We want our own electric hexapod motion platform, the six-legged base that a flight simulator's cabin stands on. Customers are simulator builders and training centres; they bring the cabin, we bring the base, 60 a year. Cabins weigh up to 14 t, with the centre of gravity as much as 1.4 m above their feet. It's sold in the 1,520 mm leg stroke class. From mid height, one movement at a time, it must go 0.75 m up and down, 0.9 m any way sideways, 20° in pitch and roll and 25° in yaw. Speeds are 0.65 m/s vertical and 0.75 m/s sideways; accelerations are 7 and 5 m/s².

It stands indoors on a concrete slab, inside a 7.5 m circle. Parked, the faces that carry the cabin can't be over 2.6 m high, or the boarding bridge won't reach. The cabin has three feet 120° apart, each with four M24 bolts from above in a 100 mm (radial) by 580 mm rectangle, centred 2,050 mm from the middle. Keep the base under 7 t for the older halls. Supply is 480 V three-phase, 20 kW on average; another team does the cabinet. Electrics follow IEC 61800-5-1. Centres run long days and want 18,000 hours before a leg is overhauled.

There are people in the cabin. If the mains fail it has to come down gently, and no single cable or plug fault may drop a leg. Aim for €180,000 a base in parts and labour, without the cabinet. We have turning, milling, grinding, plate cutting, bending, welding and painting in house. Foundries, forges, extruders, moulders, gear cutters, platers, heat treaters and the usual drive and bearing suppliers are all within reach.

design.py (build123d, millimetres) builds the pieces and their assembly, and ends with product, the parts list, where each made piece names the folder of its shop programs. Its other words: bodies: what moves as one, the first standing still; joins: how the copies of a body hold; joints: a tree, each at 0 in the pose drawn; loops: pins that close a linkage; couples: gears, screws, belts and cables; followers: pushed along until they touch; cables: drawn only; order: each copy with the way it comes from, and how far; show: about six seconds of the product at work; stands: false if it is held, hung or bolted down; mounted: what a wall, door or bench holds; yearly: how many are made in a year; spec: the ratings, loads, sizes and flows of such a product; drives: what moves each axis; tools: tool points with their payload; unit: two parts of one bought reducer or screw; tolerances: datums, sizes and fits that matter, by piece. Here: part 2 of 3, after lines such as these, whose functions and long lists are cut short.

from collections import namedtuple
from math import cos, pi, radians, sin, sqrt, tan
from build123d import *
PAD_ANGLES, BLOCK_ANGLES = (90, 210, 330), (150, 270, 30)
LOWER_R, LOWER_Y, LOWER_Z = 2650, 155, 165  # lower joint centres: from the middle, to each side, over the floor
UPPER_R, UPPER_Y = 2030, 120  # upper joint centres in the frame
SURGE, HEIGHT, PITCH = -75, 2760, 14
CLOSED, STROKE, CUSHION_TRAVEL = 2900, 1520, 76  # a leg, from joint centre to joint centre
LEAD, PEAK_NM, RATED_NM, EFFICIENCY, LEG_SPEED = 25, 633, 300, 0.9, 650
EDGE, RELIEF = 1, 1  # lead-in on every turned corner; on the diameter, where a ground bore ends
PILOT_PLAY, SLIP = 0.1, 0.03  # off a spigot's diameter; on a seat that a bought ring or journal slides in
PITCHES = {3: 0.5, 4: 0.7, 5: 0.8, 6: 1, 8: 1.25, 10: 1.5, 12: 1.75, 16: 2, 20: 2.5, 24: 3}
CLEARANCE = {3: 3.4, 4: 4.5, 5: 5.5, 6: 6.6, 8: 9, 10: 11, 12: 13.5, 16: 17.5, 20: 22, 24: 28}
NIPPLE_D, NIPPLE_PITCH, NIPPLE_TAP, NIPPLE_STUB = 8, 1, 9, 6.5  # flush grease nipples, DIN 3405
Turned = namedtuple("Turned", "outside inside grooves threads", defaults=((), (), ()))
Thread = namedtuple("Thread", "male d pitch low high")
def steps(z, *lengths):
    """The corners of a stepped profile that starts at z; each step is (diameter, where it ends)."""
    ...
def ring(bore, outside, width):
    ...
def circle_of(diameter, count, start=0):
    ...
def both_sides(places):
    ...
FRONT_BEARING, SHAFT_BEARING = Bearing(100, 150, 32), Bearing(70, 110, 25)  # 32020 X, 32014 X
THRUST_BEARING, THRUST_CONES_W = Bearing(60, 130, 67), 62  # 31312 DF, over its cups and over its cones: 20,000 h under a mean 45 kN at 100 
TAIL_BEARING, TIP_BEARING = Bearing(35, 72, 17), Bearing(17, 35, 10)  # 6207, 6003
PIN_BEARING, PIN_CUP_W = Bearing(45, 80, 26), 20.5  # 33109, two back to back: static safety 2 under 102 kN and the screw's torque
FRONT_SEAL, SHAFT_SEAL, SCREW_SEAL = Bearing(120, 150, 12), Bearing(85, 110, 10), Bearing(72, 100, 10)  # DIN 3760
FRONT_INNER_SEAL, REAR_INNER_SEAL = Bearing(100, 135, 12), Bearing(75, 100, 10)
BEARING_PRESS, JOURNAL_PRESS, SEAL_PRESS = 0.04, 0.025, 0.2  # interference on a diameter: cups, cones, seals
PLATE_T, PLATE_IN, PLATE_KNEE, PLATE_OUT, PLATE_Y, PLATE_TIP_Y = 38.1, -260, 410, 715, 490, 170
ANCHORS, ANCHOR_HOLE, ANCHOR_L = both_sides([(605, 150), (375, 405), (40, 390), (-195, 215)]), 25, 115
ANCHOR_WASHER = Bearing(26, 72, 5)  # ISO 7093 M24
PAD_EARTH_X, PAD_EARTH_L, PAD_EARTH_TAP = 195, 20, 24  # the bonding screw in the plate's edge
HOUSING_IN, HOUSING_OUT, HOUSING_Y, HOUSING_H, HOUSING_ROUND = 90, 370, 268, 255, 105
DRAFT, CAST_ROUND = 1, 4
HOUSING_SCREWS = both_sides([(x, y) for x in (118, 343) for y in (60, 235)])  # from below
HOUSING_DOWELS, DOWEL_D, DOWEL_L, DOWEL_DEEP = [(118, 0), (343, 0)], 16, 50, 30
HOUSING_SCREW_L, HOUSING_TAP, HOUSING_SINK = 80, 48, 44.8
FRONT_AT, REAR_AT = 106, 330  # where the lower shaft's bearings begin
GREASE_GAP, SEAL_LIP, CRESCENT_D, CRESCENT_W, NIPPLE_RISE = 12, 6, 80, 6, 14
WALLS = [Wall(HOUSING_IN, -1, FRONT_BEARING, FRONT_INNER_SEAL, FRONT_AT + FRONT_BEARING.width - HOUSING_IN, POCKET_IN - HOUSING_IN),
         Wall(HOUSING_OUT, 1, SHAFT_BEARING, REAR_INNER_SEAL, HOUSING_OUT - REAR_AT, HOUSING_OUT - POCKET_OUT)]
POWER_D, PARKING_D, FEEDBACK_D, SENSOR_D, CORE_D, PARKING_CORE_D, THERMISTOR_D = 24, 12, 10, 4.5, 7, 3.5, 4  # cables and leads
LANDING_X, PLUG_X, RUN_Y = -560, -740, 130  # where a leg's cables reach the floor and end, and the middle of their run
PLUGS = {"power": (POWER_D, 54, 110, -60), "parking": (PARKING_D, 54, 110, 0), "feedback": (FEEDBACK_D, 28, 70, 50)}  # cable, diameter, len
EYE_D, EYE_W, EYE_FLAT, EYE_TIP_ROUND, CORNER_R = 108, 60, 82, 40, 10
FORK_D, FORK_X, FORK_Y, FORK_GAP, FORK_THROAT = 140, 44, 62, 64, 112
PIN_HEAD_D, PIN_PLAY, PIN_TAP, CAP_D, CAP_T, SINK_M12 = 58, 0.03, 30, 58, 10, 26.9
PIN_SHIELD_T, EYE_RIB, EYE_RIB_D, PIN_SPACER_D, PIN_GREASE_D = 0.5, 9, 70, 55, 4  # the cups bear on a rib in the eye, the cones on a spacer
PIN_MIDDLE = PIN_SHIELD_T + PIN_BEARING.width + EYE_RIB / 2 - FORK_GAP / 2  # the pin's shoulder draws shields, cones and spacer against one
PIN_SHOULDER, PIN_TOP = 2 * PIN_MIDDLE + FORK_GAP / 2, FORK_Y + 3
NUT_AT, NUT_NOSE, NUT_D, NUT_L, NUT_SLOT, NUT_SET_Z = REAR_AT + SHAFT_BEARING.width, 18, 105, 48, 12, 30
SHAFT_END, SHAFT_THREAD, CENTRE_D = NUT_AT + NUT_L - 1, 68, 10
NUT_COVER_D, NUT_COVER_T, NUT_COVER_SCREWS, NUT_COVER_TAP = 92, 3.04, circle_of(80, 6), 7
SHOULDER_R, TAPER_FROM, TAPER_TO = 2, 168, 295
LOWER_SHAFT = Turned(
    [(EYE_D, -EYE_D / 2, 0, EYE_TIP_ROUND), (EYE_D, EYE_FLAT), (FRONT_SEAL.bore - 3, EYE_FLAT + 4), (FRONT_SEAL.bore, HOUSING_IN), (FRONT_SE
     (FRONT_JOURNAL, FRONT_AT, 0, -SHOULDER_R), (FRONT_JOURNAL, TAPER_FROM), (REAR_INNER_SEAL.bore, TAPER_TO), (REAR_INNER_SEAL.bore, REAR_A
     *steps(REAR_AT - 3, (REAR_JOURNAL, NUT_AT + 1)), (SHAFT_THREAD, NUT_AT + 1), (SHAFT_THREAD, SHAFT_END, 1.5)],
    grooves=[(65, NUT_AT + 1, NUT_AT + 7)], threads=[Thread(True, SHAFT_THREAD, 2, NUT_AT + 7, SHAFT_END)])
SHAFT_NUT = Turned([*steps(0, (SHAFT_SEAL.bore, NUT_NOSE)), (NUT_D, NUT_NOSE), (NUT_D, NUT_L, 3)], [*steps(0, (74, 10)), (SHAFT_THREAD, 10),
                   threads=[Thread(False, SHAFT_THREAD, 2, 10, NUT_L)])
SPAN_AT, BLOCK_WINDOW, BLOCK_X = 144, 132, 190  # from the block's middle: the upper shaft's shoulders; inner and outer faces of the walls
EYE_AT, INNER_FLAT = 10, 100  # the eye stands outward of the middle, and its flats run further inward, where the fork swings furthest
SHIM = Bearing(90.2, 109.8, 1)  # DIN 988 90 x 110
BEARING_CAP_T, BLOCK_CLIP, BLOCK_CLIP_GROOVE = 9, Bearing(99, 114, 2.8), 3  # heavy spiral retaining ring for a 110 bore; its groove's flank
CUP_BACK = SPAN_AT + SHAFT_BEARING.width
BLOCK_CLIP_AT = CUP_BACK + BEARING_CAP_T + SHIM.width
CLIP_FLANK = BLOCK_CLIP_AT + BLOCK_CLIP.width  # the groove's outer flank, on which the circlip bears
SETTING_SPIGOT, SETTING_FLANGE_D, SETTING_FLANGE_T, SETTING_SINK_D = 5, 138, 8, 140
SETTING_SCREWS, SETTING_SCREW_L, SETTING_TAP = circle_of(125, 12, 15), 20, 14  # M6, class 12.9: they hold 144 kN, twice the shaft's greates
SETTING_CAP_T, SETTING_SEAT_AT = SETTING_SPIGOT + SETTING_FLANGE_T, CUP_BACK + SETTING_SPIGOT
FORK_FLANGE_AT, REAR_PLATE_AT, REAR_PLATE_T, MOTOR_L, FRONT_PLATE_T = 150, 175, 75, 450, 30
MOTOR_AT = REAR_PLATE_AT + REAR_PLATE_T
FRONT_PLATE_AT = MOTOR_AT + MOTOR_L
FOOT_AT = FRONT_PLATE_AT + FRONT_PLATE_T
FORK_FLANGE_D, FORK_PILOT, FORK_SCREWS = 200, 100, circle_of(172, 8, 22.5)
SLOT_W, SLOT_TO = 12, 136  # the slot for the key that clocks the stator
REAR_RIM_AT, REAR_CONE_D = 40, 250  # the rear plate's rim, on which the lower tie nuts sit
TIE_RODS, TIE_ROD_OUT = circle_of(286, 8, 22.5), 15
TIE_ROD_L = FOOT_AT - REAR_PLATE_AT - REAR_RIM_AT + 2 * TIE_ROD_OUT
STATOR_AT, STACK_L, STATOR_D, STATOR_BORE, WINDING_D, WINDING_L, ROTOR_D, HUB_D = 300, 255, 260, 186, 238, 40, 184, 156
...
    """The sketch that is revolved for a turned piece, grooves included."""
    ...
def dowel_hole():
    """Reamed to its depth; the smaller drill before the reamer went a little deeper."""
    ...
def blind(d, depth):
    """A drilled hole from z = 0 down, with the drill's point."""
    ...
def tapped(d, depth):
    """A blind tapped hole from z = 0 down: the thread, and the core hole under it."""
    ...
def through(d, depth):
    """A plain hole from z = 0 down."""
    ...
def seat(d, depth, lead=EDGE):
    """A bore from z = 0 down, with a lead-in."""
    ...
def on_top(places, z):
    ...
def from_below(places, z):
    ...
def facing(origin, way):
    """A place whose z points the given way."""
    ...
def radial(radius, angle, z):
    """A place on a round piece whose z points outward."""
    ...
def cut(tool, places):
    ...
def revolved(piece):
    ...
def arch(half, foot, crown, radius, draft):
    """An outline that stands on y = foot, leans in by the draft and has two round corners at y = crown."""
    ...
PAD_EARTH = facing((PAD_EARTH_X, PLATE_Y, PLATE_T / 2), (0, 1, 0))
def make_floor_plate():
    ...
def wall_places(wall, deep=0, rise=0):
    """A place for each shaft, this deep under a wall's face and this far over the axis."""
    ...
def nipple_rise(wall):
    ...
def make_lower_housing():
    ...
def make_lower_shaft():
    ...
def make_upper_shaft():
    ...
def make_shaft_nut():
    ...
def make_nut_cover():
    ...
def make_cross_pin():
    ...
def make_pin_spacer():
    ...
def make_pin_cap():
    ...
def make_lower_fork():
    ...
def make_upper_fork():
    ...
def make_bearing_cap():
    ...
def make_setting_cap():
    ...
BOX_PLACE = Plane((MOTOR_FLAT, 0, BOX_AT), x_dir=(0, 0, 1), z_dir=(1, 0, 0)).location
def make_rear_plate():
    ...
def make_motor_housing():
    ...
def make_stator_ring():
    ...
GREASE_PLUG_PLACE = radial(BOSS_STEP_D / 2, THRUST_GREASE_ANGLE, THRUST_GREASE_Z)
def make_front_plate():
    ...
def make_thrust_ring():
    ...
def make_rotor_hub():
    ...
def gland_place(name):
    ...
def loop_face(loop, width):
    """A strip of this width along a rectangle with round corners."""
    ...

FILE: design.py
def make_terminal_box():
    grooves = Pos(0, 0, BOX_H - GROOVE_DEEP) * loop_face(LID_LOOP, GROOVE_W), loop_face(BASE_LOOP, GROOVE_W)
    with BuildPart() as part:
        with BuildSketch():
            RectangleRounded(BOX_L, BOX_W, BOX_ROUND)
        extrude(amount=BOX_H)
        with BuildSketch(Plane.XY.offset(BOX_H)):
            RectangleRounded(BOX_L - 2 * BOX_WALL, BOX_W - 2 * BOX_WALL, BOX_POCKET_ROUND)
        extrude(amount=BOX_FLOOR - BOX_H, mode=Mode.SUBTRACT)
        with BuildSketch(Plane.XY.offset(BOX_FLOOR)):
            with Locations(BOARD_AT):
                RectangleRounded(RELIEF_L, RELIEF_W, CORNER_R)
        extrude(amount=-BOARD_RELIEF, mode=Mode.SUBTRACT)
        cut(tapped(5, 14), on_top(LID_SCREWS, BOX_H))
        for groove in grooves:
            extrude(groove, amount=GROOVE_DEEP, dir=(0, 0, 1), mode=Mode.SUBTRACT)
        cut(through(CLEARANCE[6], BOX_FLOOR), on_top([*BOX_SCREWS, EARTH_AT], BOX_FLOOR))
        cut(tapped(4, 8), on_top(TERMINAL_SCREWS, BOX_FLOOR))
        cut(tapped(3, 8), on_top(BOARD_SCREWS, BOX_FLOOR))
        cut(through(LEAD_WAY_D, BOX_FLOOR), on_top([LEAD_WAY], BOX_FLOOR))
        cut(through(SENSE_WAY_D, BOX_FLOOR), on_top([SENSE_WAY], BOX_FLOOR))
        for name, gland in GLANDS.items():
            cut(through(gland.d, BOX_WALL + 1), [gland_place(name)])
    return part.part


def make_box_lid():
    with BuildPart() as part:
        with BuildSketch():
            RectangleRounded(BOX_L, BOX_W, BOX_ROUND)
            with Locations(*LID_SCREWS):
                Circle(CLEARANCE[5] / 2, mode=Mode.SUBTRACT)
        extrude(amount=LID_T)
    return part.part


def gasket(loop):
    outline = loop_face(loop, GASKET_W)
    with BuildPart() as part:
        extrude(outline, amount=GASKET_T, dir=(0, 0, 1))
    return part.part


def make_box_gasket():
    return gasket(LID_LOOP)


def make_base_gasket():
    return gasket(BASE_LOOP)


def make_feedback_board():
    with BuildPart() as part:
        with BuildSketch():
            Rectangle(BOARD_L, BOARD_W)
            with Locations(*BOARD_HOLES):
                Circle(3.2 / 2, mode=Mode.SUBTRACT)
        extrude(amount=BOARD_T)
    return part.part


# ================================================================ tube, rod and head
def make_tube_foot():
    with BuildPart() as part:
        revolve(half_section(TUBE_FOOT), Axis.Z)
        cut(through(CLEARANCE[12], FLANGE_T), on_top(FOOT_SCREWS, FLANGE_T))
        cut(through(NIPPLE_ACCESS_D, FLANGE_T), on_top(THRUST_NIPPLE, FLANGE_T))
    return part.part


def port_place(name):
    station, angle, _, _ = PORTS[name]
    return radial(TUBE_D / 2, angle, station - TUBE_AT)


def make_outer_tube():
    with BuildPart() as part:
        with BuildSketch():
            Circle(TUBE_D / 2)
            Circle(TUBE_BORE / 2, mode=Mode.SUBTRACT)
        extrude(amount=TUBE_L)
        for name, (_, _, d, _) in PORTS.items():
            cut(through(d, 20), [port_place(name)])
    return part.part


def make_tube_head():
    with BuildPart() as part:
        revolve(half_section(TUBE_HEAD), Axis.Z)
        cut(through(POST_HOLE, FLANGE_T), on_top(POSTS, 0))
        cut(through(12, FLANGE_T), on_top(HEAD_BOLTS, 0))
    return part.part


AIR_EXITS = [radial(SENSED_D / 2, AIR_ANGLE + 90 * k, AIR_EXIT_Z) for k in range(4)]
ROD_VENT = radial(CARRIER_NOSE_D / 2, 180, ROD_VENT_Z)
NUT_NIPPLES = [radial(SENSED_D / 2 - NIPPLE_SINK, angle, GREASE_Z) for angle in NUT_NIPPLE_ANGLES]


def make_nut_carrier():
    with BuildPart() as part:
        revolve(half_section(NUT_CARRIER), Axis.Z)
        cut(tapped(8, NUT_TAP), from_below(NUT_SCREWS, 0))
        cut(blind(AIR_WAY_D, AIR_EXIT_Z + 2), from_below(AIR_WAYS, 0))
        cut(blind(AIR_EXIT_D, (SENSED_D - NUT_CIRCLE) / 2), AIR_EXITS)
        cut(through(ROD_VENT_D, 12), [ROD_VENT])
        cut(through(NIPPLE_SINK_D, NIPPLE_SINK), [place * Pos(0, 0, NIPPLE_SINK) for place in NUT_NIPPLES])
        cut(through(NIPPLE_D, 12), NUT_NIPPLES)
    return part.part


def make_rod():
    with BuildPart() as part:
        for d, length in ((ROD_D - ROD_PLAY, ROD_L), (ROD_STOCK, ROD_UNGROUND)):
            with BuildSketch():
                Circle(d / 2)
                Circle(ROD_BORE / 2, mode=Mode.SUBTRACT)
            extrude(amount=length)
    return part.part


def make_rod_plug():
    with BuildPart() as part:
        revolve(half_section(ROD_PLUG), Axis.Z)
        cut(through(FORK_PIN_HOLE, PLUG_THREAD), [radial(PLUG_THREAD / 2, 0, FORK_PIN_Z - PLUG_AT)])
    return part.part


def make_tip_guide():
    with BuildPart() as part:
        revolve(half_section(TIP_GUIDE), Axis.Z)
        cut(through(GUIDE_VENT_D, GUIDE_L), on_top(GUIDE_VENTS, GUIDE_L))
    return part.part


def make_head_collar():
    with BuildPart() as part:
        revolve(half_section(HEAD_COLLAR), Axis.Z)
        cut(through(POST_HOLE, FLANGE_T), on_top(POSTS, COLLAR_NECK + FLANGE_T))
        cut(through(CLEARANCE[12], FLANGE_T), on_top(HEAD_BOLTS, COLLAR_NECK + FLANGE_T))
    return part.part


def make_top_ring():
    with BuildPart() as part:
        revolve(half_section(TOP_RING), Axis.Z)
        cut(through(20, TOP_RING_T), on_top(POSTS, TOP_RING_T))
    return part.part


def make_head_post():
    return revolved(HEAD_POST)


# ================================================================ upper block and frame
def block_wall(low, half=BLOCK_Y, radius=BLOCK_ROUND):
    """A wall's outline, blended into the flange."""
    wall = arch(half, BLOCK_UNDER, low, radius, DRAFT)
    with BuildSketch() as sketch:
        add(wall)
        with Locations((0, BLOCK_UNDER + 5)):
            Rectangle(2 * half + 20, 10)
        fillet([v for v in sketch.vertices() if abs(abs(v.X) - half) < 0.01], CAST_ROUND)
    return sketch.sketch


def block_body(half_x):
    """The block as it is cast: flange, two walls and the window between them; the walls end half_x from the middle."""
    outer, inner = block_wall(BLOCK_OUTER_Z), block_wall(BLOCK_INNER_Z, radius=-BLOCK_INNER_Z)
    window = arch(BLOCK_WINDOW + 3, BLOCK_OUTER_Z - 1, WINDOW_TOP, WINDOW_ROUND, DRAFT)
    with BuildPart() as part:
        with BuildSketch(Plane.XY.offset(BLOCK_TOP)):
            RectangleRounded(2 * BLOCK_FLANGE_X, 2 * BLOCK_FLANGE_Y, 12)
        extrude(amount=BLOCK_UNDER - BLOCK_TOP, taper=DRAFT)
        extrude(Plane.YZ * outer, amount=half_x, dir=(1, 0, 0))
        extrude(Plane.YZ * inner, amount=half_x, dir=(-1, 0, 0))
        extrude(Plane.XZ * window, amount=BLOCK_FLANGE_Y, both=True, mode=Mode.SUBTRACT)
    return part.part


def block_bores(x):
    """A place on each shaft's axis, this far outward of the block's middle; it looks away from the middle."""
    return [Plane((x, side * UPPER_Y, 0), x_dir=(0, 0, 1), z_dir=(x, 0, 0)).location for side in (1, -1)]


SETTING_SEATS = block_bores(SETTING_SEAT_AT)
SETTING_HOLES = [place * Pos(x, y) for place in SETTING_SEATS for x, y in SETTING_SCREWS]


def make_upper_block():
    body = block_body(BLOCK_X)
    with BuildPart() as part:
        add(body)
        cut(through(SETTING_SINK_D, BLOCK_X - SETTING_SEAT_AT), block_bores(BLOCK_X))
        for mouth in (SETTING_SEAT_AT, -BLOCK_X):
            cut(seat(SHAFT_BEARING.outside + SLIP, abs(mouth) - BLOCK_BORE_END), block_bores(mouth))
        cut(through(BLOCK_CLIP.outside, BLOCK_CLIP_GROOVE), block_bores(-CLIP_FLANK))
        cut(tapped(6, SETTING_TAP), SETTING_HOLES)
        cut(through(CLEARANCE[16], BLOCK_TOP - BLOCK_UNDER), on_top(BLOCK_SCREWS, BLOCK_TOP))
        with Locations(*[(0, side * (BLOCK_SEAT_Y + 25), BLOCK_SEAT_Z - 5) for side in (1, -1)]):
            Box(3 * BLOCK_FLANGE_X, 50, 10, mode=Mode.SUBTRACT)  # the screws' heads seat on these two strips
        cut(dowel_hole(), on_top(BLOCK_DOWELS, BLOCK_TOP))
        cut(tapped(10, 22), [facing((BLOCK_X, 0, z), (1, 0, 0)) for z in COVER_SCREWS_Z])
    return part.part


def cover_outline():
    return arch(BLOCK_Y, BLOCK_UNDER - 2, BLOCK_OUTER_Z, BLOCK_ROUND, DRAFT)


def make_block_cover():
    outline = cover_outline()
    with BuildPart() as part:
        extrude(outline, amount=COVER_T, dir=(0, 0, 1))
        with Locations(*[(0, z, COVER_T) for z in COVER_SCREWS_Z]):
            CounterSinkHole(CLEARANCE[10] / 2, SINK_M10 / 2, counter_sink_angle=90)
    return part.part


def make_adapter_plate():
    with BuildPart() as part:
        with BuildSketch():
            with Locations(((ADAPTER_IN + ADAPTER_OUT) / 2, 0)):
                Rectangle(ADAPTER_OUT - ADAPTER_IN, 2 * ADAPTER_Y)
        extrude(amount=ADAPTER_T)
        for d, places in ((16, BLOCK_SCREWS), (20, ADAPTER_BOLTS), (DOWEL_D, BLOCK_DOWELS)):
            cut(through(d, ADAPTER_T), on_top(places, ADAPTER_T))
    return part.part


def make_corner_plate():
    with BuildPart() as part:
        with BuildSketch():
            with Locations(((CORNER_IN + CORNER_OUT) / 2, 0)):
                Rectangle(CORNER_OUT - CORNER_IN, 2 * CORNER_Y)
        extrude(amount=CORNER_T)
        for d, places in ((CLEARANCE[20], ADAPTER_BOLTS), (CABIN_THREAD, CABIN_HOLES)):
            cut(through(d, CORNER_T), on_top(places, CORNER_T))
    return part.part


def beam(length, mitre, holes=()):
    """Rectangular tube along x, mitred so that its +y side is the long one; holes are (place, diameter)."""
    slant = BEAM * tan(radians(mitre))
    with BuildPart() as part:
        with BuildSketch(Plane.YZ):
            RectangleRounded(BEAM, BEAM_H, BEAM_ROUND)
            RectangleRounded(BEAM - 2 * BEAM_WALL, BEAM_H - 2 * BEAM_WALL, BEAM_ROUND - BEAM_WALL, mode=Mode.SUBTRACT)
        extrude(amount=length / 2 + BEAM, both=True)
        with BuildSketch():
            Polygon((slant - length / 2, -BEAM), (length / 2 - slant, -BEAM), (length / 2 + slant, BEAM), (-length / 2 - slant, BEAM), align=None)
        extrude(amount=BEAM, both=True, mode=Mode.INTERSECT)
        for place, d in holes:
            cut(through(d, 2 * BEAM_WALL), [place])
    return part.part


def make_side_beam():
    return beam(SIDE_L, MITRE)


def make_end_beam():
    return beam(END_L, MITRE, [(facing((x, BEAM / 2, END_HOLES_Z), (0, 1, 0)), END_HOLE_D) for x in END_HOLES_X])


def make_cross_beam():
    return beam(CROSS_L, MITRE, [(Pos(0, 0, BEAM_H / 2), VENT_D)])


def make_rib_beam():
    return beam(RIB_L, 0, [(Pos(0, 0, BEAM_H / 2), VENT_D)])


# ================================================================ bought parts
SOCKET_HEADS = {3: (5.5, 2.5), 4: (7, 3), 5: (8.5, 4), 6: (10, 5), 8: (13, 6), 10: (16, 8), 12: (18, 10), 16: (24, 14), 20: (30, 17)}  # head and key
ACROSS_FLATS = {12: 18, 20: 30, 24: 36}


def hexagon_face(across, z):
    return Face(Wire.make_polygon([(x, y, z) for x, y in circle_of(across / cos(radians(30)), 6)]))


def add_hexagon(across, low, high, mode=Mode.ADD):
    extrude(hexagon_face(across, low), amount=high - low, dir=(0, 0, 1), mode=mode)


def make_cap_screw(d, length):
    head, key = SOCKET_HEADS[d]
    with BuildPart() as part:
        revolve(half_section(Turned([(d, -length, d / 20), (d, 0), (head, 0, 0), (head, d, d / 10)])), Axis.Z)
        add_hexagon(key, 0.45 * d, d, Mode.SUBTRACT)
    return part.part


def make_countersunk_screw(d, length):
    with BuildPart() as part:
        revolve(half_section(Turned([(d, -length, d / 10), (d, -0.62 * d), (2.24 * d, 0)])), Axis.Z)
        add_hexagon(0.6 * d, -0.4 * d, 0, Mode.SUBTRACT)
    return part.part


def make_hex_bolt(d, length):
    with BuildPart() as part:
        add(through(d, length))
        add_hexagon(ACROSS_FLATS[d], 0, 0.625 * d)
    return part.part


def make_hex_nut(d, height):
    with BuildPart() as part:
        add_hexagon(ACROSS_FLATS[d], 0, height)
        revolve(half_section(Turned([(1.8 * d, 0, 0.15 * d), (1.8 * d, height, 0.15 * d)], [(d, 0, 0), (d, height, 0)])), Axis.Z, mode=Mode.INTERSECT)
    return part.part


def make_anchor():
    """What stands above the floor; the rest is set in the slab."""
    with BuildPart() as part:
        revolve(half_section(Turned([(24, 0, 0), (24, PLATE_T), (ANCHOR_WASHER.outside, PLATE_T, 0), (ANCHOR_WASHER.outside, PLATE_T + ANCHOR_WASHER.width, 0),
                                     (24, PLATE_T + ANCHOR_WASHER.width), (24, ANCHOR_L, 2)])), Axis.Z)
        add_hexagon(ACROSS_FLATS[24], PLATE_T + ANCHOR_WASHER.width, PLATE_T + ANCHOR_WASHER.width + 21.5)
    return part.part


def make_set_screw(d, length):
    with BuildPart() as part:
        revolve(half_section(Turned([(d, -length, 0.6), (d, 0, 0)])), Axis.Z)
        add_hexagon(d / 2, -0.39 * length, 0, Mode.SUBTRACT)
    return part.part


def make_tie_rod():
    with BuildPart() as part:
        add(through(12, TIE_ROD_L))
    return part.part


def make_pin(d, length):
    return revolved(Turned(steps(0, (d, length))))


def make_plain_ring(size):
    bore, outside, width = size
    with BuildPart() as part:
        with BuildSketch():
            Circle(outside / 2)
            Circle(bore / 2, mode=Mode.SUBTRACT)
        extrude(amount=width)
    return part.part


def make_seal(size):
    return revolved(ring(size.bore, size.outside + SEAL_PRESS, size.width))


def make_circlip(size):
    with BuildPart() as part:
        with BuildSketch():
            Circle(size.outside / 2)
            Circle(size.bore / 2, mode=Mode.SUBTRACT)
            Rectangle(size.outside, size.bore / 6, align=(Align.MIN, Align.CENTER), mode=Mode.SUBTRACT)
        extrude(amount=size.width)
    return part.part


def make_inner_ring(bearing, corner=EDGE):
    outside = (bearing.bore + bearing.outside) / 2 - 0.2
    return revolved(Turned(steps(0, (outside, bearing.width)), [(bearing.bore, 0, corner), (bearing.bore, bearing.width, corner)]))


def make_outer_ring(bearing, width=None):
    return revolved(ring((bearing.bore + bearing.outside) / 2, bearing.outside, width or bearing.width))


def make_pin_shield():
    """Clamped on the cone's back; its rim runs on the cup's face."""
    rim, high = PIN_BEARING.outside - 2, PIN_SHIELD_T + PIN_BEARING.width - PIN_CUP_W
    with BuildPart() as part:
        Cylinder(rim / 2, high, align=(Align.CENTER, Align.CENTER, Align.MIN))
        cut(through(rim - 2, high - PIN_SHIELD_T), on_top([(0, 0)], high))
        cut(through(PIN_BEARING.bore, high), on_top([(0, 0)], high))
    return part.part


def make_grease_nipple():
    with BuildPart() as part:
        add(through(NIPPLE_D, NIPPLE_STUB))
        add_hexagon(9, 0, 3)
        with Locations((0, 0, 3)):
            Cone(0, 3, 2, align=(Align.CENTER, Align.CENTER, Align.MAX), mode=Mode.SUBTRACT)
    return part.part


def make_stator():
    with BuildPart() as part:
        revolve(half_section(Turned(steps(-WINDING_L, (WINDING_D, 0), (STACK_FITTED, STACK_L), (WINDING_D, STACK_L + WINDING_L)),
                                    steps(-WINDING_L, (STATOR_BORE + 8, 0), (STATOR_BORE, STACK_L), (STATOR_BORE + 8, STACK_L + WINDING_L)))), Axis.Z)
        with Locations((7 - SLOT_TO, 0, STACK_L / 2)):
            Box(12, SLOT_W - 0.4, STACK_L - 2 * EDGE)
        cut(through(THERMISTOR_BODY + 0.1, THERMISTOR_L), on_top(THERMISTORS, STACK_L + WINDING_L))
    return part.part

def make_rotor():
    with BuildPart() as part:
        revolve(half_section(ring(HUB_D, ROTOR_D, STACK_L)), Axis.Z)
        with Locations((0, 0, STACK_L / 2)), PolarLocations(ROTOR_D / 2, 12):
            Box(8, 5, STACK_L, mode=Mode.SUBTRACT)  # the gaps between the twelve poles
    return part.part


SCREW_ZERO = CONES_AT + THRUST_CONES_W  # the ball screw's origin is its thrust shoulder
TAIL_AT, ENCODER_AT = REAR_PLATE_AT + TAIL_SEAT_AT + TAIL_SPRING.width, REAR_PLATE_AT + ENCODER_POCKET - ENCODER_L
SCREW_END = ENCODER_AT + ENCODER_HUB_AT + ENCODER_HUB_FLOOR - SCREW_ZERO
LOCK_THREAD = Thread(True, HUB_SHAFT, LOCK_PITCH, LOCK_NUT_AT - 4 - SCREW_ZERO, LOCK_NUT_AT + LOCK_NUT_L + 2 - SCREW_ZERO)
END_THREAD = Thread(False, 5, PITCHES[5], SCREW_END, SCREW_END + 13)


def make_ball_screw():
    tip_clip = TIP_BEARING_AT + TIP_BEARING.width
    stations = [(ENCODER_SHAFT, TAIL_AT - 4), (TAIL_BEARING.bore + BEARING_PRESS / 2, TAIL_AT + TAIL_BEARING.width), (42, LOCK_NUT_AT - 4), (HUB_SHAFT, CONES_AT + 2), (THRUST_BEARING.bore, SCREW_ZERO),
                (SCREW_SEAL.bore, CUSHION_AT - 2), (SCREW_D, TRACK_TO), (TIP_SHOULDER_D, TIP_BEARING_AT), (TIP_BEARING.bore, tip_clip + 5)]
    groove = (TIP_CLIP.bore, tip_clip - SCREW_ZERO, tip_clip + TIP_CLIP_GROOVE - SCREW_ZERO)
    with BuildPart() as part:
        revolve(half_section(Turned(steps(SCREW_END, *[(d, z - SCREW_ZERO) for d, z in stations]), grooves=[groove])), Axis.Z)
        with BuildSketch(Plane.YZ.offset(KEY_ROOT)):
            with Locations((0, KEY_AT - SCREW_ZERO)):
                SlotOverall(KEY_L, KEY_W, rotation=90)
        extrude(amount=KEY_H, mode=Mode.SUBTRACT)
        cut(tapped(END_THREAD.d, END_THREAD.high - END_THREAD.low), from_below([(0, 0)], SCREW_END))
    return part.part


def make_key():
    with BuildPart() as part:
        with BuildSketch(Plane.YZ):
            SlotOverall(KEY_L, KEY_W, rotation=90)
        extrude(amount=KEY_H)
    return part.part


def make_lock_nut():
    with BuildPart() as part:
        revolve(half_section(ring(LOCK_THREAD.d, LOCK_NUT_D, LOCK_NUT_L)), Axis.Z)
        with PolarLocations(LOCK_NUT_D / 2, 4):
            Box(6, 7, 2 * LOCK_NUT_L, mode=Mode.SUBTRACT)
    return part.part


def make_ball_nut():
    """A ring groove under the carrier's nipples leads through a port to the balls."""
    port = NUT_FLANGE_T + GREASE_Z
    body = Turned(steps(0, (NUT_FLANGE_D, NUT_FLANGE_T), (BALL_NUT_D - 0.04, BALL_NUT_L)), steps(0, (SCREW_D + 0.2, BALL_NUT_L)), grooves=[(BALL_NUT_D - 4, port - 3, port + 3)])
    with BuildPart() as part:
        revolve(half_section(body), Axis.Z)
        cut(through(CLEARANCE[8], NUT_FLANGE_T), from_below(NUT_SCREWS, 0))
        cut(through(AIR_WAY_D, NUT_FLANGE_T), from_below(AIR_WAYS, 0))
        cut(through(4, BALL_NUT_D / 2), [radial(BALL_NUT_D / 2, 45, port)])
    return part.part


def cut_chamber(size):
    """The ring-shaped room of a cushion's ram, from the floor that seats it to the mouth that stops its foot."""
    floor = CUSHION_L + RAM_PROUD - RAM_L
    revolve(half_section(Turned([(size.foot + RAM_PLAY, floor, 0), (size.foot + RAM_PLAY, floor + RAM_FOOT + CUSHION_TRAVEL, 0), (size.stem + RAM_PLAY, floor + RAM_FOOT + CUSHION_TRAVEL, 0), (size.stem + RAM_PLAY, CUSHION_L, 0)],
                                [(size.sleeve, floor, 0), (size.sleeve, CUSHION_L, 0)])), Axis.Z, mode=Mode.SUBTRACT)


def make_lower_cushion_body():
    with BuildPart() as part:
        revolve(half_section(Turned(steps(0, (CUSHION_SEAT_D - PILOT_PLAY, CUSHION_BASE), (LOWER_CUSHION.outside, CUSHION_L)), steps(0, (LOWER_CUSHION.bore, CUSHION_L)))), Axis.Z)
        cut_chamber(LOWER_CUSHION)
    return part.part


def make_upper_cushion_body():
    """Its spigots stand in the collar and centre the top ring, and its bore holds the rod's bush."""
    face, top, shoulder = UPPER_CUSHION_AT - TOP_RING_AT, UPPER_CUSHION_AT - BUSH_TOP, UPPER_CUSHION_AT - COLLAR_TOP - 0.5
    outside = steps(top, (RING_PILOT - PILOT_PLAY, face), (UPPER_CUSHION.outside, shoulder), (HEAD_PILOT - PILOT_PLAY / 2, CUSHION_L))
    with BuildPart() as part:
        revolve(half_section(Turned(outside, steps(top, (ROD_BUSH.outside, top + ROD_BUSH.width), (UPPER_CUSHION.bore, CUSHION_L)))), Axis.Z)
        cut_chamber(UPPER_CUSHION)
    return part.part


RAM_AT = CUSHION_L + RAM_PROUD - RAM_L + CUSHION_TRAVEL  # in its body, run out


def make_cushion_ram(size):
    return revolved(Turned(steps(0, (size.foot, RAM_FOOT), (size.stem, RAM_L)), steps(0, (size.sleeve + RAM_PLAY, RAM_L))))


def make_rod_bush():
    return revolved(ring(ROD_BUSH.bore, ROD_BUSH.outside + BUSH_PRESS, ROD_BUSH.width))


ENCODER_SOCKET, ENCODER_PLUG_L = radial(ENCODER_D / 2, 0, ENCODER_PLUG_Z), 30


def make_encoder_case():
    """Open at the back for the hub's screw; a spring plate holds it against turning and lets it follow the shaft."""
    body = Turned(steps(0, (ENCODER_D, ENCODER_L - 3), (34, ENCODER_L - ENCODER_EAR / 2)), steps(0, (10, ENCODER_HUB_AT - 0.5), (20.2, ENCODER_L - ENCODER_EAR / 2)))
    with BuildPart() as part:
        revolve(half_section(body), Axis.Z)
        with BuildSketch(Plane.XY.offset(ENCODER_L)):
            SlotOverall(94, 16, rotation=90)
            Circle(13, mode=Mode.SUBTRACT)
            with Locations(*ENCODER_SCREWS):
                Circle(CLEARANCE[4] / 2, mode=Mode.SUBTRACT)
        extrude(amount=-ENCODER_EAR)
        cut(through(8, 8), [ENCODER_SOCKET])
    return part.part


def make_encoder_hub():
    length = ENCODER_L - ENCODER_HUB_AT
    return revolved(Turned(steps(0, (20, length)), steps(0, (CLEARANCE[5], ENCODER_HUB_FLOOR), (ENCODER_SHAFT, length))))


def make_encoder_plug():
    return revolved(Turned(steps(-6, (8, 0), (9.5, ENCODER_PLUG_L))))


LEAD_Z = ENCODER_AT + ENCODER_PLUG_Z


def make_lead_grommet():
    with BuildPart() as part:
        with BuildSketch(Plane.YZ):
            Rectangle(LEAD_SLOT_W + SEAL_PRESS, LEAD_SLOT_DEEP, align=(Align.CENTER, Align.MIN))
            with Locations((0, LEAD_Z - REAR_PLATE_AT)):
                Circle(SENSOR_D / 2, mode=Mode.SUBTRACT)
        extrude(amount=GROMMET_L)
    return part.part


def make_lead_clip():
    with BuildPart() as part:
        with BuildSketch():
            with Locations((LIMIT_LEAD_R - 0.5, 0)):
                RectangleRounded(9, LEAD_CLIP_W, 1)
            Circle(TUBE_D / 2, mode=Mode.SUBTRACT)
            with Locations((LIMIT_LEAD_R, 0)):
                Circle(SENSOR_D / 2, mode=Mode.SUBTRACT)
        extrude(amount=LEAD_CLIP_W / 2, both=True)
    return part.part


def make_terminal_block():
    with BuildPart() as part:
        Box(TERMINAL_L, 4 * POLE_W, TERMINAL_H, align=(Align.CENTER, Align.CENTER, Align.MIN))
        cut(through(7, 6), on_top([(x, (k - 1.5) * POLE_W) for x in (-12, 12) for k in range(4)], TERMINAL_H))
        cut(through(CLEARANCE[4], TERMINAL_H), on_top([(0, POLE_W), (0, -POLE_W)], TERMINAL_H))
    return part.part


def make_earth_lug():
    with BuildPart() as part:
        with BuildSketch():
            SlotCenterPoint((6, 0), (0, 0), 12)
            Circle(6.4 / 2, mode=Mode.SUBTRACT)
        extrude(amount=LUG_T)
        with BuildSketch(Plane.YZ.offset(LUG_L)):
            with Locations((0, LUG_D / 2 + 0.5)):
                Circle(LUG_D / 2)
        extrude(amount=10 - LUG_L)
    return part.part


def make_cable_gland(d, cable):
    with BuildPart() as part:
        revolve(half_section(Turned([*steps(-8, (d, d / 4)), (d + 4, d / 4), (d + 4, d + GLAND_CAP, 0, d / 6)], steps(-8, (cable, d + GLAND_CAP)))), Axis.Z)
        add_hexagon(d + 4 if d > 12 else 15, 0, d / 4)
        cut(through(cable, d), [Pos(0, 0, d / 2)])
    return part.part


def make_port_fitting(across, height, tip):
    """A fitting with an M16 x 1.5 stub: a hexagon, and a dome or filter on it."""
    with BuildPart() as part:
        revolve(half_section(Turned([*steps(-8, (16, 7)), (tip, 7), (tip, height, 0, tip / 4)])), Axis.Z)
        add_hexagon(across, 0, 8)
    return part.part


SWITCH_L = 36


def make_switch():
    with BuildPart() as part:
        revolve(half_section(Turned(steps(-8.5, (12, SWITCH_L)))), Axis.Z)
        add_hexagon(17, 0, 4)
    return part.part


def make_plug(name):
    """A round plug: cable nut, shell and coupling ring, hollow at the pins."""
    cable, d, length, _ = PLUGS[name]
    with BuildPart() as part:
        revolve(half_section(Turned(steps(0, (cable + 10, 0.2 * length), (d - 6, 0.7 * length), (d, length)), [(0, 0), (0, 0.8 * length), *steps(0.8 * length, (d - 8, length))])), Axis.Z)
    return part.part


# ================================================================ where everything stands
PLATFORM = Pos(0, SURGE, HEIGHT) * Rot(PITCH, 0, 0)
PADS = [Rot(0, 0, a) * Pos(LOWER_R, 0, 0) for a in PAD_ANGLES]
CORNERS = [PLATFORM * Rot(0, 0, a) for a in BLOCK_ANGLES]
BLOCKS = [corner * Pos(UPPER_R - EYE_AT, 0, 0) for corner in CORNERS]
Leg = namedtuple("Leg", "side pad block length tube rod lower_shaft lower_fork upper_shaft upper_fork")


def point(place, *xyz):
    return (place * Pos(*xyz)).position


def direction(place, *xyz):
    return (point(place, *xyz) - place.position).normalized()


def leg_between(pad, side):
    """The places of one leg. Each pin is square to the leg and to its shaft; its head lies toward the partner leg."""
    block = pad if side > 0 else (pad - 1) % 3
    low, high = point(PADS[pad], 0, side * LOWER_Y, LOWER_Z), point(BLOCKS[block], EYE_AT, -side * UPPER_Y, 0)
    along, length = (high - low).normalized(), (high - low).length
    lower_axis, upper_axis = direction(PADS[pad], 1, 0, 0), direction(BLOCKS[block], 1, 0, 0)
    lower_pin, upper_pin = lower_axis.cross(along).normalized(), upper_axis.cross(along).normalized()
    frame = lambda at, y, z: Plane(at, x_dir=y.cross(z), z_dir=z).location
    return Leg(side, pad, block, length, frame(low, lower_pin, along), frame(high - along * CLOSED, upper_pin, along),
               frame(low, lower_pin * side, lower_axis), frame(low, lower_pin * side, along), frame(high, upper_pin * -side, upper_axis), frame(high, upper_pin * -side, along))


LEGS = [leg_between(pad, side) for pad in range(3) for side in (1, -1)]
ALONG_PIN, FLIP = Rot(-90, 0, 0), Rot(180, 0, 0)
FORKS = [leg.lower_fork * ALONG_PIN for leg in LEGS] + [leg.upper_fork * ALONG_PIN for leg in LEGS]
EYES = [leg.lower_shaft * ALONG_PIN for leg in LEGS] + [leg.upper_shaft * ALONG_PIN for leg in LEGS]
BOXES = [leg.tube * BOX_PLACE for leg in LEGS]
SHAFT_ENDS = [leg.upper_shaft * Pos(0, 0, -EYE_AT) * end for leg in LEGS for end in (Pos(), FLIP)]
OUTER_ENDS, INNER_ENDS = [BLOCKS[leg.block] * SETTING_SEATS[leg.side > 0] for leg in LEGS], SHAFT_ENDS[1::2]
LUG_PLACE = Pos(*EARTH_AT, BOX_FLOOR) * Rot(0, 0, LUG_ANGLE)
LOWER_SHAFTS = [leg.lower_shaft for leg in LEGS]
TUBES, RODS = [leg.tube for leg in LEGS], [leg.rod for leg in LEGS]
CARRIERS = [rod * Rot(0, 0, CARRIER_TURN) for rod in RODS]
PIN_SIDES = [Pos(0, 0, PIN_MIDDLE) * side for side in (Pos(), FLIP)]
UPPER_CUSHION_PLACE = Pos(0, 0, UPPER_CUSHION_AT) * FLIP


def plug_place(leg, name):
    """A plug lies on the floor and points toward the machine's middle."""
    _, d, _, off = PLUGS[name]
    return PADS[leg.pad] * facing((PLUG_X, leg.side * RUN_Y + off, d / 2), (-1, 0, 0))


def copies(piece, frames, *places):
    """A copy at each place in each frame; a place may be a height."""
    places = [p if isinstance(p, Location) else Pos(0, 0, p) for p in places or (0,)]
    return [frame * place * piece for frame in frames for place in places]


if __name__ == "__main__":
    m12_screw, m6_screw, dowel = make_cap_screw(12, 45), make_cap_screw(6, 25), make_pin(DOWEL_D, DOWEL_L)
    nipple, screw_seal, switch, sensor_gland = make_grease_nipple(), make_seal(SCREW_SEAL), make_switch(), make_cable_gland(12, SENSOR_D)
    shaft_inner, shaft_outer, shaft_seal = make_inner_ring(SHAFT_BEARING), make_outer_ring(SHAFT_BEARING), make_seal(SHAFT_SEAL)
    assembly = Compound(children=[
        *copies(make_floor_plate(), PADS),  # Floor plate
        *copies(make_anchor(), PADS, *on_top(ANCHORS, 0)),  # Anchor
        *copies(make_hex_bolt(12, PAD_EARTH_L), PADS, PAD_EARTH),  # Bonding screw
        *copies(make_lower_housing(), PADS, PLATE_T),  # Lower housing
        *copies(make_countersunk_screw(20, HOUSING_SCREW_L), PADS, *from_below(HOUSING_SCREWS, 0)),  # Housing screw
        *copies(dowel, PADS, *on_top(HOUSING_DOWELS, PLATE_T - DOWEL_L / 2)),  # Housing dowel
        *copies(nipple, PADS, *[Pos(0, 0, PLATE_T) * place for wall in WALLS for place in wall_places(wall, 0, nipple_rise(wall))]),  # Housing nipple
        *copies(make_plug("power"), [plug_place(leg, "power") for leg in LEGS]),  # Power plug
        *copies(make_plug("parking"), [plug_place(leg, "parking") for leg in LEGS]),  # Parking plug
        *copies(make_plug("feedback"), [plug_place(leg, "feedback") for leg in LEGS]),  # Feedback plug
        *copies(make_lower_shaft(), LOWER_SHAFTS),  # Lower shaft
        *copies(make_inner_ring(FRONT_BEARING, SHOULDER_R), LOWER_SHAFTS, FRONT_AT),  # Front bearing inner
        *copies(make_outer_ring(FRONT_BEARING), LOWER_SHAFTS, FRONT_AT),  # Front bearing outer
        *copies(make_seal(FRONT_SEAL), LOWER_SHAFTS, HOUSING_IN + EDGE),  # Front seal
        *copies(make_seal(FRONT_INNER_SEAL), LOWER_SHAFTS, FRONT_AT + FRONT_BEARING.width + GREASE_GAP),  # Front inner seal
        *copies(make_seal(REAR_INNER_SEAL), LOWER_SHAFTS, REAR_AT - GREASE_GAP - REAR_INNER_SEAL.width),  # Rear inner seal
        *copies(shaft_inner, LOWER_SHAFTS, REAR_AT),  # Rear bearing inner
        *copies(shaft_outer, LOWER_SHAFTS, REAR_AT),  # Rear bearing outer
        *copies(shaft_seal, LOWER_SHAFTS, HOUSING_OUT - EDGE - SHAFT_SEAL.width),  # Rear seal
        *copies(make_shaft_nut(), LOWER_SHAFTS, NUT_AT),  # Shaft nut
        *copies(make_set_screw(10, 16), LOWER_SHAFTS, radial(SHAFT_THREAD / 2 + 16, 0, NUT_AT + NUT_SET_Z)),  # Nut set screw
        *copies(make_nut_cover(), LOWER_SHAFTS, NUT_AT + NUT_L),  # Nut cover
        *copies(make_cap_screw(4, 8), LOWER_SHAFTS, *on_top(NUT_COVER_SCREWS, NUT_AT + NUT_L + NUT_COVER_T)),  # Nut cover screw with thread lock
        *copies(make_inner_ring(PIN_BEARING), FORKS, *[side * Pos(0, 0, EYE_RIB / 2) for side in PIN_SIDES]),  # Pin bearing inner
        *copies(make_outer_ring(PIN_BEARING, PIN_CUP_W), EYES, *[side * Pos(0, 0, EYE_RIB / 2) for side in PIN_SIDES]),  # Pin bearing outer
        *copies(make_pin_spacer(), FORKS, PIN_MIDDLE),  # Pin spacer
        *copies(make_pin_shield(), FORKS, *[side * Pos(0, 0, PIN_SHOULDER - PIN_MIDDLE) * FLIP for side in PIN_SIDES]),  # Pin shield
        *copies(make_cross_pin(), FORKS),  # Cross pin
        *copies(nipple, FORKS, PIN_TOP),  # Pin nipple
        *copies(make_pin_cap(), FORKS, FLIP * Pos(0, 0, FORK_Y)),  # Pin cap
        *copies(make_countersunk_screw(12, 35), FORKS, FLIP * Pos(0, 0, FORK_Y + CAP_T)),  # Pin screw with thread lock
        *copies(make_lower_fork(), [leg.lower_fork for leg in LEGS]),  # Lower fork
        *copies(m12_screw, TUBES, *from_below(FORK_SCREWS, FORK_FLANGE_AT)),  # Fork screw
        *copies(make_rear_plate(), TUBES, REAR_PLATE_AT),  # Rear plate
        *copies(make_plain_ring(TAIL_SPRING), TUBES, REAR_PLATE_AT + TAIL_SEAT_AT),  # Tail wave washer
        *copies(make_inner_ring(TAIL_BEARING), TUBES, TAIL_AT),  # Tail bearing inner
        *copies(make_outer_ring(TAIL_BEARING), TUBES, TAIL_AT),  # Tail bearing outer
        *copies(make_circlip(TAIL_CLIP), TUBES, REAR_PLATE_AT + TAIL_CLIP_AT),  # Tail circlip
        *copies(make_encoder_case(), TUBES, ENCODER_AT),  # Encoder case
        *copies(make_encoder_hub(), TUBES, ENCODER_AT + ENCODER_HUB_AT),  # Encoder hub
        *copies(make_cap_screw(5, 16), TUBES, *from_below([(0, 0)], ENCODER_AT + ENCODER_HUB_AT)),  # Hub screw with thread lock
        *copies(make_cap_screw(4, 8), TUBES, *from_below(ENCODER_SCREWS, ENCODER_AT + ENCODER_L - ENCODER_EAR)),  # Encoder screw with thread lock
        *copies(make_encoder_plug(), TUBES, Pos(0, 0, ENCODER_AT) * ENCODER_SOCKET),  # Encoder plug
        *copies(make_lead_grommet(), TUBES, Pos(GROMMET_AT, 0, REAR_PLATE_AT)),  # Lead grommet
        *copies(make_motor_housing(), TUBES, MOTOR_AT),  # Motor housing
        *copies(make_stator_ring(), TUBES, STATOR_AT - STATOR_RING_L),  # Stator ring
        *copies(make_stator(), TUBES, STATOR_AT),  # Stator
        *copies(make_pin(THERMISTOR_BODY, THERMISTOR_L), TUBES, *on_top(THERMISTORS, WINDING_TOP - THERMISTOR_L)),  # Thermistor
        *copies(make_rotor(), TUBES, STATOR_AT),  # Rotor
        *copies(make_rotor_hub(), TUBES, HUB_AT),  # Rotor hub
        *copies(make_key(), TUBES, Pos(KEY_ROOT, 0, KEY_AT)),  # Key
        *copies(make_lock_nut(), TUBES, LOCK_NUT_AT),  # Lock nut
        *copies(make_front_plate(), TUBES, FRONT_PLATE_AT),  # Front plate
        *copies(make_inner_ring(THRUST_BEARING._replace(width=THRUST_CONES_W)), TUBES, CONES_AT),  # Thrust bearing inner
        *copies(make_outer_ring(THRUST_BEARING), TUBES, THRUST_AT),  # Thrust bearing outer
        *copies(make_thrust_ring(), TUBES, THRUST_AT - THRUST_RING_L),  # Thrust ring
        *copies(make_set_screw(6, RING_SET_L), TUBES, radial(THRUST_THREAD / 2 + RING_SET_L, 0, FRONT_PLATE_AT + RING_SET_Z)),  # Ring set screw
        *copies(screw_seal, TUBES, FRONT_PLATE_AT + SCREW_SEAL_AT),  # Screw seal
        *copies(screw_seal, TUBES, THRUST_AT - THRUST_RING_L + RING_SEAL_AT),  # Hub seal
        *copies(nipple, TUBES, *on_top(THRUST_NIPPLE, FOOT_AT)),  # Thrust nipple
        *copies(make_set_screw(GREASE_PLUG_D, GREASE_PLUG_D), TUBES, Pos(0, 0, FRONT_PLATE_AT) * GREASE_PLUG_PLACE),  # Grease way plug with thread lock
        *copies(make_set_screw(DOWNWAY_PLUG_D, DOWNWAY_PLUG_D), TUBES, *from_below(DOWNWAY, FRONT_PLATE_AT - BOSS_L)),  # Boss plug with thread lock
        *copies(make_tie_rod(), TUBES, *on_top(TIE_RODS, FOOT_AT + TIE_ROD_OUT)),  # Tie rod
        *copies(make_hex_nut(12, 10.8), TUBES, *on_top(TIE_RODS, FOOT_AT), *from_below(TIE_RODS, REAR_PLATE_AT + REAR_RIM_AT)),  # Tie nut
        *copies(make_base_gasket(), BOXES, GROOVE_DEEP - GASKET_T),  # Base gasket
        *copies(make_terminal_box(), BOXES),  # Terminal box
        *copies(m6_screw, BOXES, *on_top(BOX_SCREWS, BOX_FLOOR)),  # Box screw
        *copies(make_terminal_block(), BOXES, Pos(*TERMINAL_AT, BOX_FLOOR)),  # Terminal block
        *copies(make_cap_screw(4, 40), BOXES, *on_top(TERMINAL_SCREWS, BOX_FLOOR + TERMINAL_H)),  # Terminal screw
        *copies(make_earth_lug(), BOXES, LUG_PLACE),  # Earth lug
        *copies(m6_screw, BOXES, Pos(*EARTH_AT, BOX_FLOOR + LUG_T)),  # Earth screw
        *copies(make_feedback_board(), BOXES, Pos(*BOARD_AT, BOX_FLOOR)),  # Feedback board
        *copies(make_cap_screw(3, 8), BOXES, *on_top(BOARD_SCREWS, BOX_FLOOR + BOARD_T)),  # Board screw
        *copies(make_cable_gland(32, POWER_D), BOXES, gland_place("power")),  # Power gland
        *copies(make_cable_gland(20, PARKING_D), BOXES, gland_place("parking")),  # Parking gland
        *copies(make_cable_gland(20, FEEDBACK_D), BOXES, gland_place("feedback")),  # Feedback gland
        *copies(sensor_gland, BOXES, gland_place("encoder")),  # Encoder gland
        *copies(sensor_gland, BOXES, gland_place("home")),  # Home gland
        *copies(sensor_gland, BOXES, gland_place("limit")),  # Limit gland
        *copies(make_box_gasket(), BOXES, BOX_H - GROOVE_DEEP),  # Box gasket
        *copies(make_box_lid(), BOXES, BOX_H),  # Box lid
        *copies(make_cap_screw(5, 16), BOXES, *on_top(LID_SCREWS, BOX_H + LID_T)),  # Lid screw
        *copies(make_ball_screw(), TUBES, SCREW_ZERO),  # Ball screw
        *copies(make_tip_guide(), TUBES, GUIDE_AT),  # Tip guide
        *copies(make_inner_ring(TIP_BEARING, 0.3), TUBES, TIP_BEARING_AT),  # Tip bearing inner
        *copies(make_outer_ring(TIP_BEARING), TUBES, TIP_BEARING_AT),  # Tip bearing outer
        *copies(make_circlip(TIP_CLIP), TUBES, TIP_BEARING_AT + TIP_BEARING.width),  # Tip circlip
        *copies(make_circlip(GUIDE_CLIP), TUBES, GUIDE_AT + GUIDE_CLIP_AT),  # Guide circlip
        *copies(make_lower_cushion_body(), TUBES, CUSHION_AT),  # Lower cushion body
        *copies(make_cushion_ram(LOWER_CUSHION), TUBES, CUSHION_AT + RAM_AT),  # Lower cushion ram
        *copies(make_upper_cushion_body(), TUBES, UPPER_CUSHION_PLACE),  # Upper cushion body
        *copies(make_cushion_ram(UPPER_CUSHION), TUBES, UPPER_CUSHION_PLACE * Pos(0, 0, RAM_AT)),  # Upper cushion ram
        *copies(make_tube_foot(), TUBES, FOOT_AT),  # Tube foot
        *copies(m12_screw, TUBES, *on_top(FOOT_SCREWS, FOOT_AT + FLANGE_T)),  # Foot screw
        *copies(make_outer_tube(), TUBES, TUBE_AT),  # Outer tube
        *copies(make_port_fitting(22, 20, 10), TUBES, Pos(0, 0, TUBE_AT) * port_place("grease")),  # Grease port plug
        *copies(make_port_fitting(22, 16, 18), TUBES, Pos(0, 0, TUBE_AT) * port_place("breather")),  # Breather
        *copies(switch, TUBES, Pos(0, 0, TUBE_AT) * port_place("home")),  # Home switch
        *copies(switch, TUBES, Pos(0, 0, TUBE_AT) * port_place("limit")),  # Limit switch
        *copies(make_lead_clip(), TUBES, *[Pos(0, 0, z) * Rot(0, 0, LIMIT_LEAD_ANGLE) for z in LEAD_CLIPS]),  # Lead clip
        *copies(make_tube_head(), TUBES, HEAD_AT),  # Tube head
        *copies(make_head_collar(), TUBES, HEAD_AT),  # Head collar
        *copies(make_hex_bolt(12, 80), TUBES, *on_top(HEAD_BOLTS, COLLAR_TOP)),  # Head bolt
        *copies(make_rod_bush(), TUBES, BUSH_TOP - ROD_BUSH.width),  # Rod bush
        *copies(make_top_ring(), TUBES, TOP_RING_AT),  # Top ring
        *copies(make_seal(WIPER), TUBES, TOP_RING_AT + TOP_RING_T - WIPER.width),  # Wiper
        *copies(make_head_post(), TUBES, *on_top(POSTS, TOP_RING_AT)),  # Head post
        *copies(make_hex_nut(20, LONG_NUT_L), TUBES, *from_below(POSTS, HEAD_AT - FLANGE_T)),  # Long nut
        *copies(make_ball_nut(), CARRIERS, BALL_NUT_AT),  # Ball nut
        *copies(make_cap_screw(8, NUT_SCREW_L), CARRIERS, *from_below(NUT_SCREWS, BALL_NUT_AT)),  # Nut screw with thread lock
        *copies(make_nut_carrier(), CARRIERS, CARRIER_AT),  # Nut carrier
        *copies(nipple, CARRIERS, *[Pos(0, 0, CARRIER_AT) * place for place in NUT_NIPPLES]),  # Carrier nipple
        *copies(make_plain_ring((BAND_ROOT, BAND_D, BAND_W)), RODS, *[CARRIER_AT + z for z in BANDS]),  # Wear band
        *copies(make_rod(), RODS, ROD_AT),  # Rod
        *copies(make_rod_plug(), RODS, ROD_AT + ROD_L),  # Rod plug
        *copies(make_upper_fork(), [leg.upper_fork for leg in LEGS]),  # Upper fork
        *copies(make_pin(DOWEL_D, FORK_PIN_L), [leg.upper_fork for leg in LEGS], radial(-FORK_PIN_L / 2, 0, FORK_PIN_Z)),  # Fork pin
        *copies(make_set_screw(PIN_PLUG_D, PIN_PLUG_L), [leg.upper_fork for leg in LEGS], *[radial(FORK_PIN_L / 2 + PIN_PLUG_L, angle, FORK_PIN_Z) for angle in (0, 180)]),  # Fork plug with thread lock
        *copies(make_upper_shaft(), [leg.upper_shaft for leg in LEGS]),  # Upper shaft
        *copies(shaft_inner, SHAFT_ENDS, SPAN_AT),  # Upper bearing inner
        *copies(shaft_outer, SHAFT_ENDS, SPAN_AT),  # Upper bearing outer
        *copies(shaft_seal, SHAFT_ENDS, SPAN_AT - SHAFT_SEAL.width - 0.5),  # Upper seal
        *copies(make_plain_ring(SHIM), INNER_ENDS, BLOCK_CLIP_AT - SHIM.width),  # Bearing shim
        *copies(make_bearing_cap(), INNER_ENDS, CUP_BACK),  # Bearing cap
        *copies(nipple, INNER_ENDS, CUP_BACK + BEARING_CAP_T),  # Cap nipple
        *copies(make_circlip(BLOCK_CLIP), INNER_ENDS, BLOCK_CLIP_AT),  # Cap circlip
        *copies(make_setting_cap(), OUTER_ENDS, -SETTING_SPIGOT),  # Setting cap
        *copies(make_cap_screw(6, SETTING_SCREW_L), OUTER_ENDS, *on_top(SETTING_SCREWS, SETTING_FLANGE_T)),  # Setting screw with thread lock
        *copies(nipple, OUTER_ENDS, SETTING_FLANGE_T),  # Setting cap nipple
        *copies(make_upper_block(), BLOCKS),  # Upper block
        *copies(make_block_cover(), BLOCKS, Plane.YZ.offset(BLOCK_X).location),  # Block cover

        *copies(make_countersunk_screw(10, 25), BLOCKS, *[facing((BLOCK_X + COVER_T, 0, z), (1, 0, 0)) for z in COVER_SCREWS_Z]),  # Cover screw
        *copies(make_cap_screw(16, 90), BLOCKS, *from_below(BLOCK_SCREWS, BLOCK_SEAT_Z)),  # Block screw
        *copies(dowel, BLOCKS, *on_top(BLOCK_DOWELS, BLOCK_TOP - DOWEL_L / 2)),  # Block dowel
        *copies(make_adapter_plate(), BLOCKS, BLOCK_TOP),  # Adapter plate
        *copies(make_hex_bolt(20, 80), BLOCKS, *on_top(ADAPTER_BOLTS, BLOCK_TOP + ADAPTER_T + CORNER_T)),  # Adapter bolt
        *copies(make_corner_plate(), BLOCKS, BLOCK_TOP + ADAPTER_T),  # Corner plate
        *copies(make_side_beam(), CORNERS, Rot(0, 0, 60) * Pos(SIDE_R, 0, BEAM_Z) * Rot(0, 0, -90)),  # Side beam
        *copies(make_end_beam(), CORNERS, Pos(FRAME_R - BEAM / 2, 0, BEAM_Z) * Rot(0, 0, -90)),  # End beam
        *copies(make_cross_beam(), CORNERS, Pos(CROSS_R, 0, BEAM_Z) * Rot(0, 0, 90)),  # Cross beam
        *copies(make_rib_beam(), CORNERS, *on_top(both_sides([(FRAME_R - BEAM - RIB_L / 2, RIB_Y)]), BEAM_Z)),  # Rib beam
    ])


# ================================================================ the product
def of(index, *pieces):
    """Names of the copies in leg, pad or corner number index; a piece is its name, or its name and how many each has."""
    pieces = [(p, 1) if isinstance(p, str) else p for p in pieces]
    return [f"{name}-{index * count + k + 1}" for name, count in pieces for k in range(count)]


def one(index, name):
    return f"{name}-{index + 1}"


def xyz(vector):
    return [round(v, 6) for v in vector]


def threads(listed):
    return [{"male": t.male, "d": t.d, "pitch": t.pitch, "from": [0, 0, t.low], "to": [0, 0, t.high]} for t in listed]


def made(name, material, finish, piece=None, **more):
    listed = {"threads": threads(piece.threads)} if piece else {}
    return {name: {"folder": name.lower().replace(" ", "_"), "material": material, "finish": finish, **listed, **more}}


def bought(name, what, finish=None, material=None, grams=None, *listed, **more):
    words = {"bought": what, "finish": finish, "material": material, "grams": grams, "threads": threads(listed), **more}
    return {name: {k: v for k, v in words.items() if v}}


def bearing(name, what, inner_grams, outer_grams):
    return {**bought(f"{name} inner", what, "steel", "bearing steel 100Cr6", inner_grams), **bought(f"{name} outer", what, "steel", "bearing steel 100Cr6", outer_grams)}


def cable_gland(key, what, finish, material):
    d = GLANDS[key].d
    return bought(f"{key.capitalize()} gland", f"{what} M{d} x {GLAND_PITCH}", finish, material, None, Thread(True, d, GLAND_PITCH, -8, 0))


def seal(name, size, grams):
    return bought(name, f"shaft seal {size.bore} x {size.outside} x {size.width}", "black rubber", "rubber NBR", grams)


def grease_nipple(name):
    return bought(name, f"flush grease nipple DIN 3405 M{NIPPLE_D} x {NIPPLE_PITCH}", ZINC, "mild steel S235", None, Thread(True, NIPPLE_D, NIPPLE_PITCH, -NIPPLE_STUB, 0))


def cushion(end, size, rating, finish, body_grams, ram_grams):
    # Orifices, seals and the gas spring that returns the ram are not drawn
    what = f"hydraulic ring buffer with gas spring return, bore {size.bore}, {CUSHION_TRAVEL} stroke, {rating}, made to order"
    return {**bought(f"{end} cushion body", what, finish, CRMO, body_grams), **bought(f"{end} cushion ram", what, "chrome", CRMO, ram_grams)}


S355, C45, CRMO, IRON = "structural steel S355", "steel C45", "alloy steel 42CrMo4", "ductile iron"
BLACK, DARK, GREY, BLACKENED, ZINC = "#161618 paint", "#38393a paint", "#a9aaa8 paint", "blackened steel", "zinc steel"
PALE = "#e4e4e2 rubber"
MOTOR = "frameless brushless servo motor, 12 poles, 480 V, 300 N m rated, 633 N m peak, 1600 rpm"
SCREW_SET = f"high-load ball screw {SCREW_D} x {LEAD} with flange nut, 300 kN dynamic and 800 kN static, made to order with its ends machined"
ENCODER = "absolute multi-turn safety encoder, SIL 2, 58 mm, 12 mm blind hollow shaft with central screw, SSI, 24 V, M8 socket"
SWITCH = "inductive proximity switch M12 x 1, 4 mm range, 24 V, normally closed, side lead, with lock nut"

# The 42CrMo4 of shafts and posts is bought hardened and tempered to about 30 HRC. Every screw and nut is set with thread lock, save those of lid and board.
PIECES = {
    **made("Floor plate", S355, BLACK), **made("Lower housing", IRON, BLACK), **made("Lower shaft", CRMO, BLACKENED, LOWER_SHAFT), **made("Shaft nut", C45, ZINC, SHAFT_NUT),
    **made("Nut cover", "stainless steel 304", "stainless steel"), **made("Cross pin", CRMO, "steel"), **made("Pin spacer", C45, "steel"), **made("Pin cap", C45, BLACKENED),
    **made("Lower fork", C45, BLACK), **made("Rear plate", S355, BLACK),
    **made("Motor housing", "aluminium 6063-T6", BLACK), **made("Stator ring", "aluminium 6061-T6", "aluminium"),
    **made("Rotor hub", C45, "steel"), **made("Front plate", S355, BLACK, FRONT_PLATE), **made("Thrust ring", C45, BLACKENED, THRUST_RING),
    **made("Terminal box", "aluminium 6061-T6", BLACK), **made("Box lid", "aluminium 5052-H32", BLACK), **made("Feedback board", "FR4", "green"),
    **made("Box gasket", "foam", "black rubber"), **made("Base gasket", "foam", "black rubber"),  # closed-cell EPDM foam
    **made("Tube foot", S355, BLACK), **made("Outer tube", S355, BLACK), **made("Tube head", S355, BLACK), **made("Head collar", S355, BLACK),
    **made("Top ring", S355, BLACK), **made("Head post", CRMO, ZINC, HEAD_POST),
    **made("Nut carrier", S355, "steel"), **made("Rod", S355, "chrome"), **made("Rod plug", S355, "steel", ROD_PLUG), **made("Tip guide", "acetal (POM)", "white plastic"),
    **made("Upper fork", C45, BLACK, UPPER_FORK), **made("Upper shaft", CRMO, BLACKENED), **made("Bearing cap", C45, BLACKENED), **made("Setting cap", C45, BLACKENED),
    **made("Upper block", "cast steel", GREY), **made("Block cover", S355, GREY), **made("Adapter plate", S355, GREY), **made("Corner plate", S355, DARK),
    **made("Side beam", S355, DARK), **made("End beam", S355, DARK), **made("Cross beam", S355, DARK), **made("Rib beam", S355, DARK),
    **bought("Anchor", "wedge anchor M24, supplied with its nut and wide washer", ZINC, "bolt steel 23MnB4"),
    **bought("Housing screw", "countersunk socket screw M20 x 80, class 10.9", BLACKENED, "bolt steel 23MnB4", None, Thread(True, 20, 2.5, -HOUSING_SCREW_L, -12.4)),
    **bought("Housing dowel", "ISO2338 16x50"), **bought("Block dowel", "ISO2338 16x50"), **bought("Bonding screw", f"ISO4017 M12x{PAD_EARTH_L}", ZINC),
    **bought("Power plug", "keyed round power plug, size M40, finger-safe, 3 poles and earth for 16 mm2, 630 V, 75 A", "nickel", "zinc", 450),
    **bought("Parking plug", "round power plug with a second keying, size M40, finger-safe, 3 poles and earth for 4 mm2, 630 V, 75 A", "nickel", "zinc", 430),
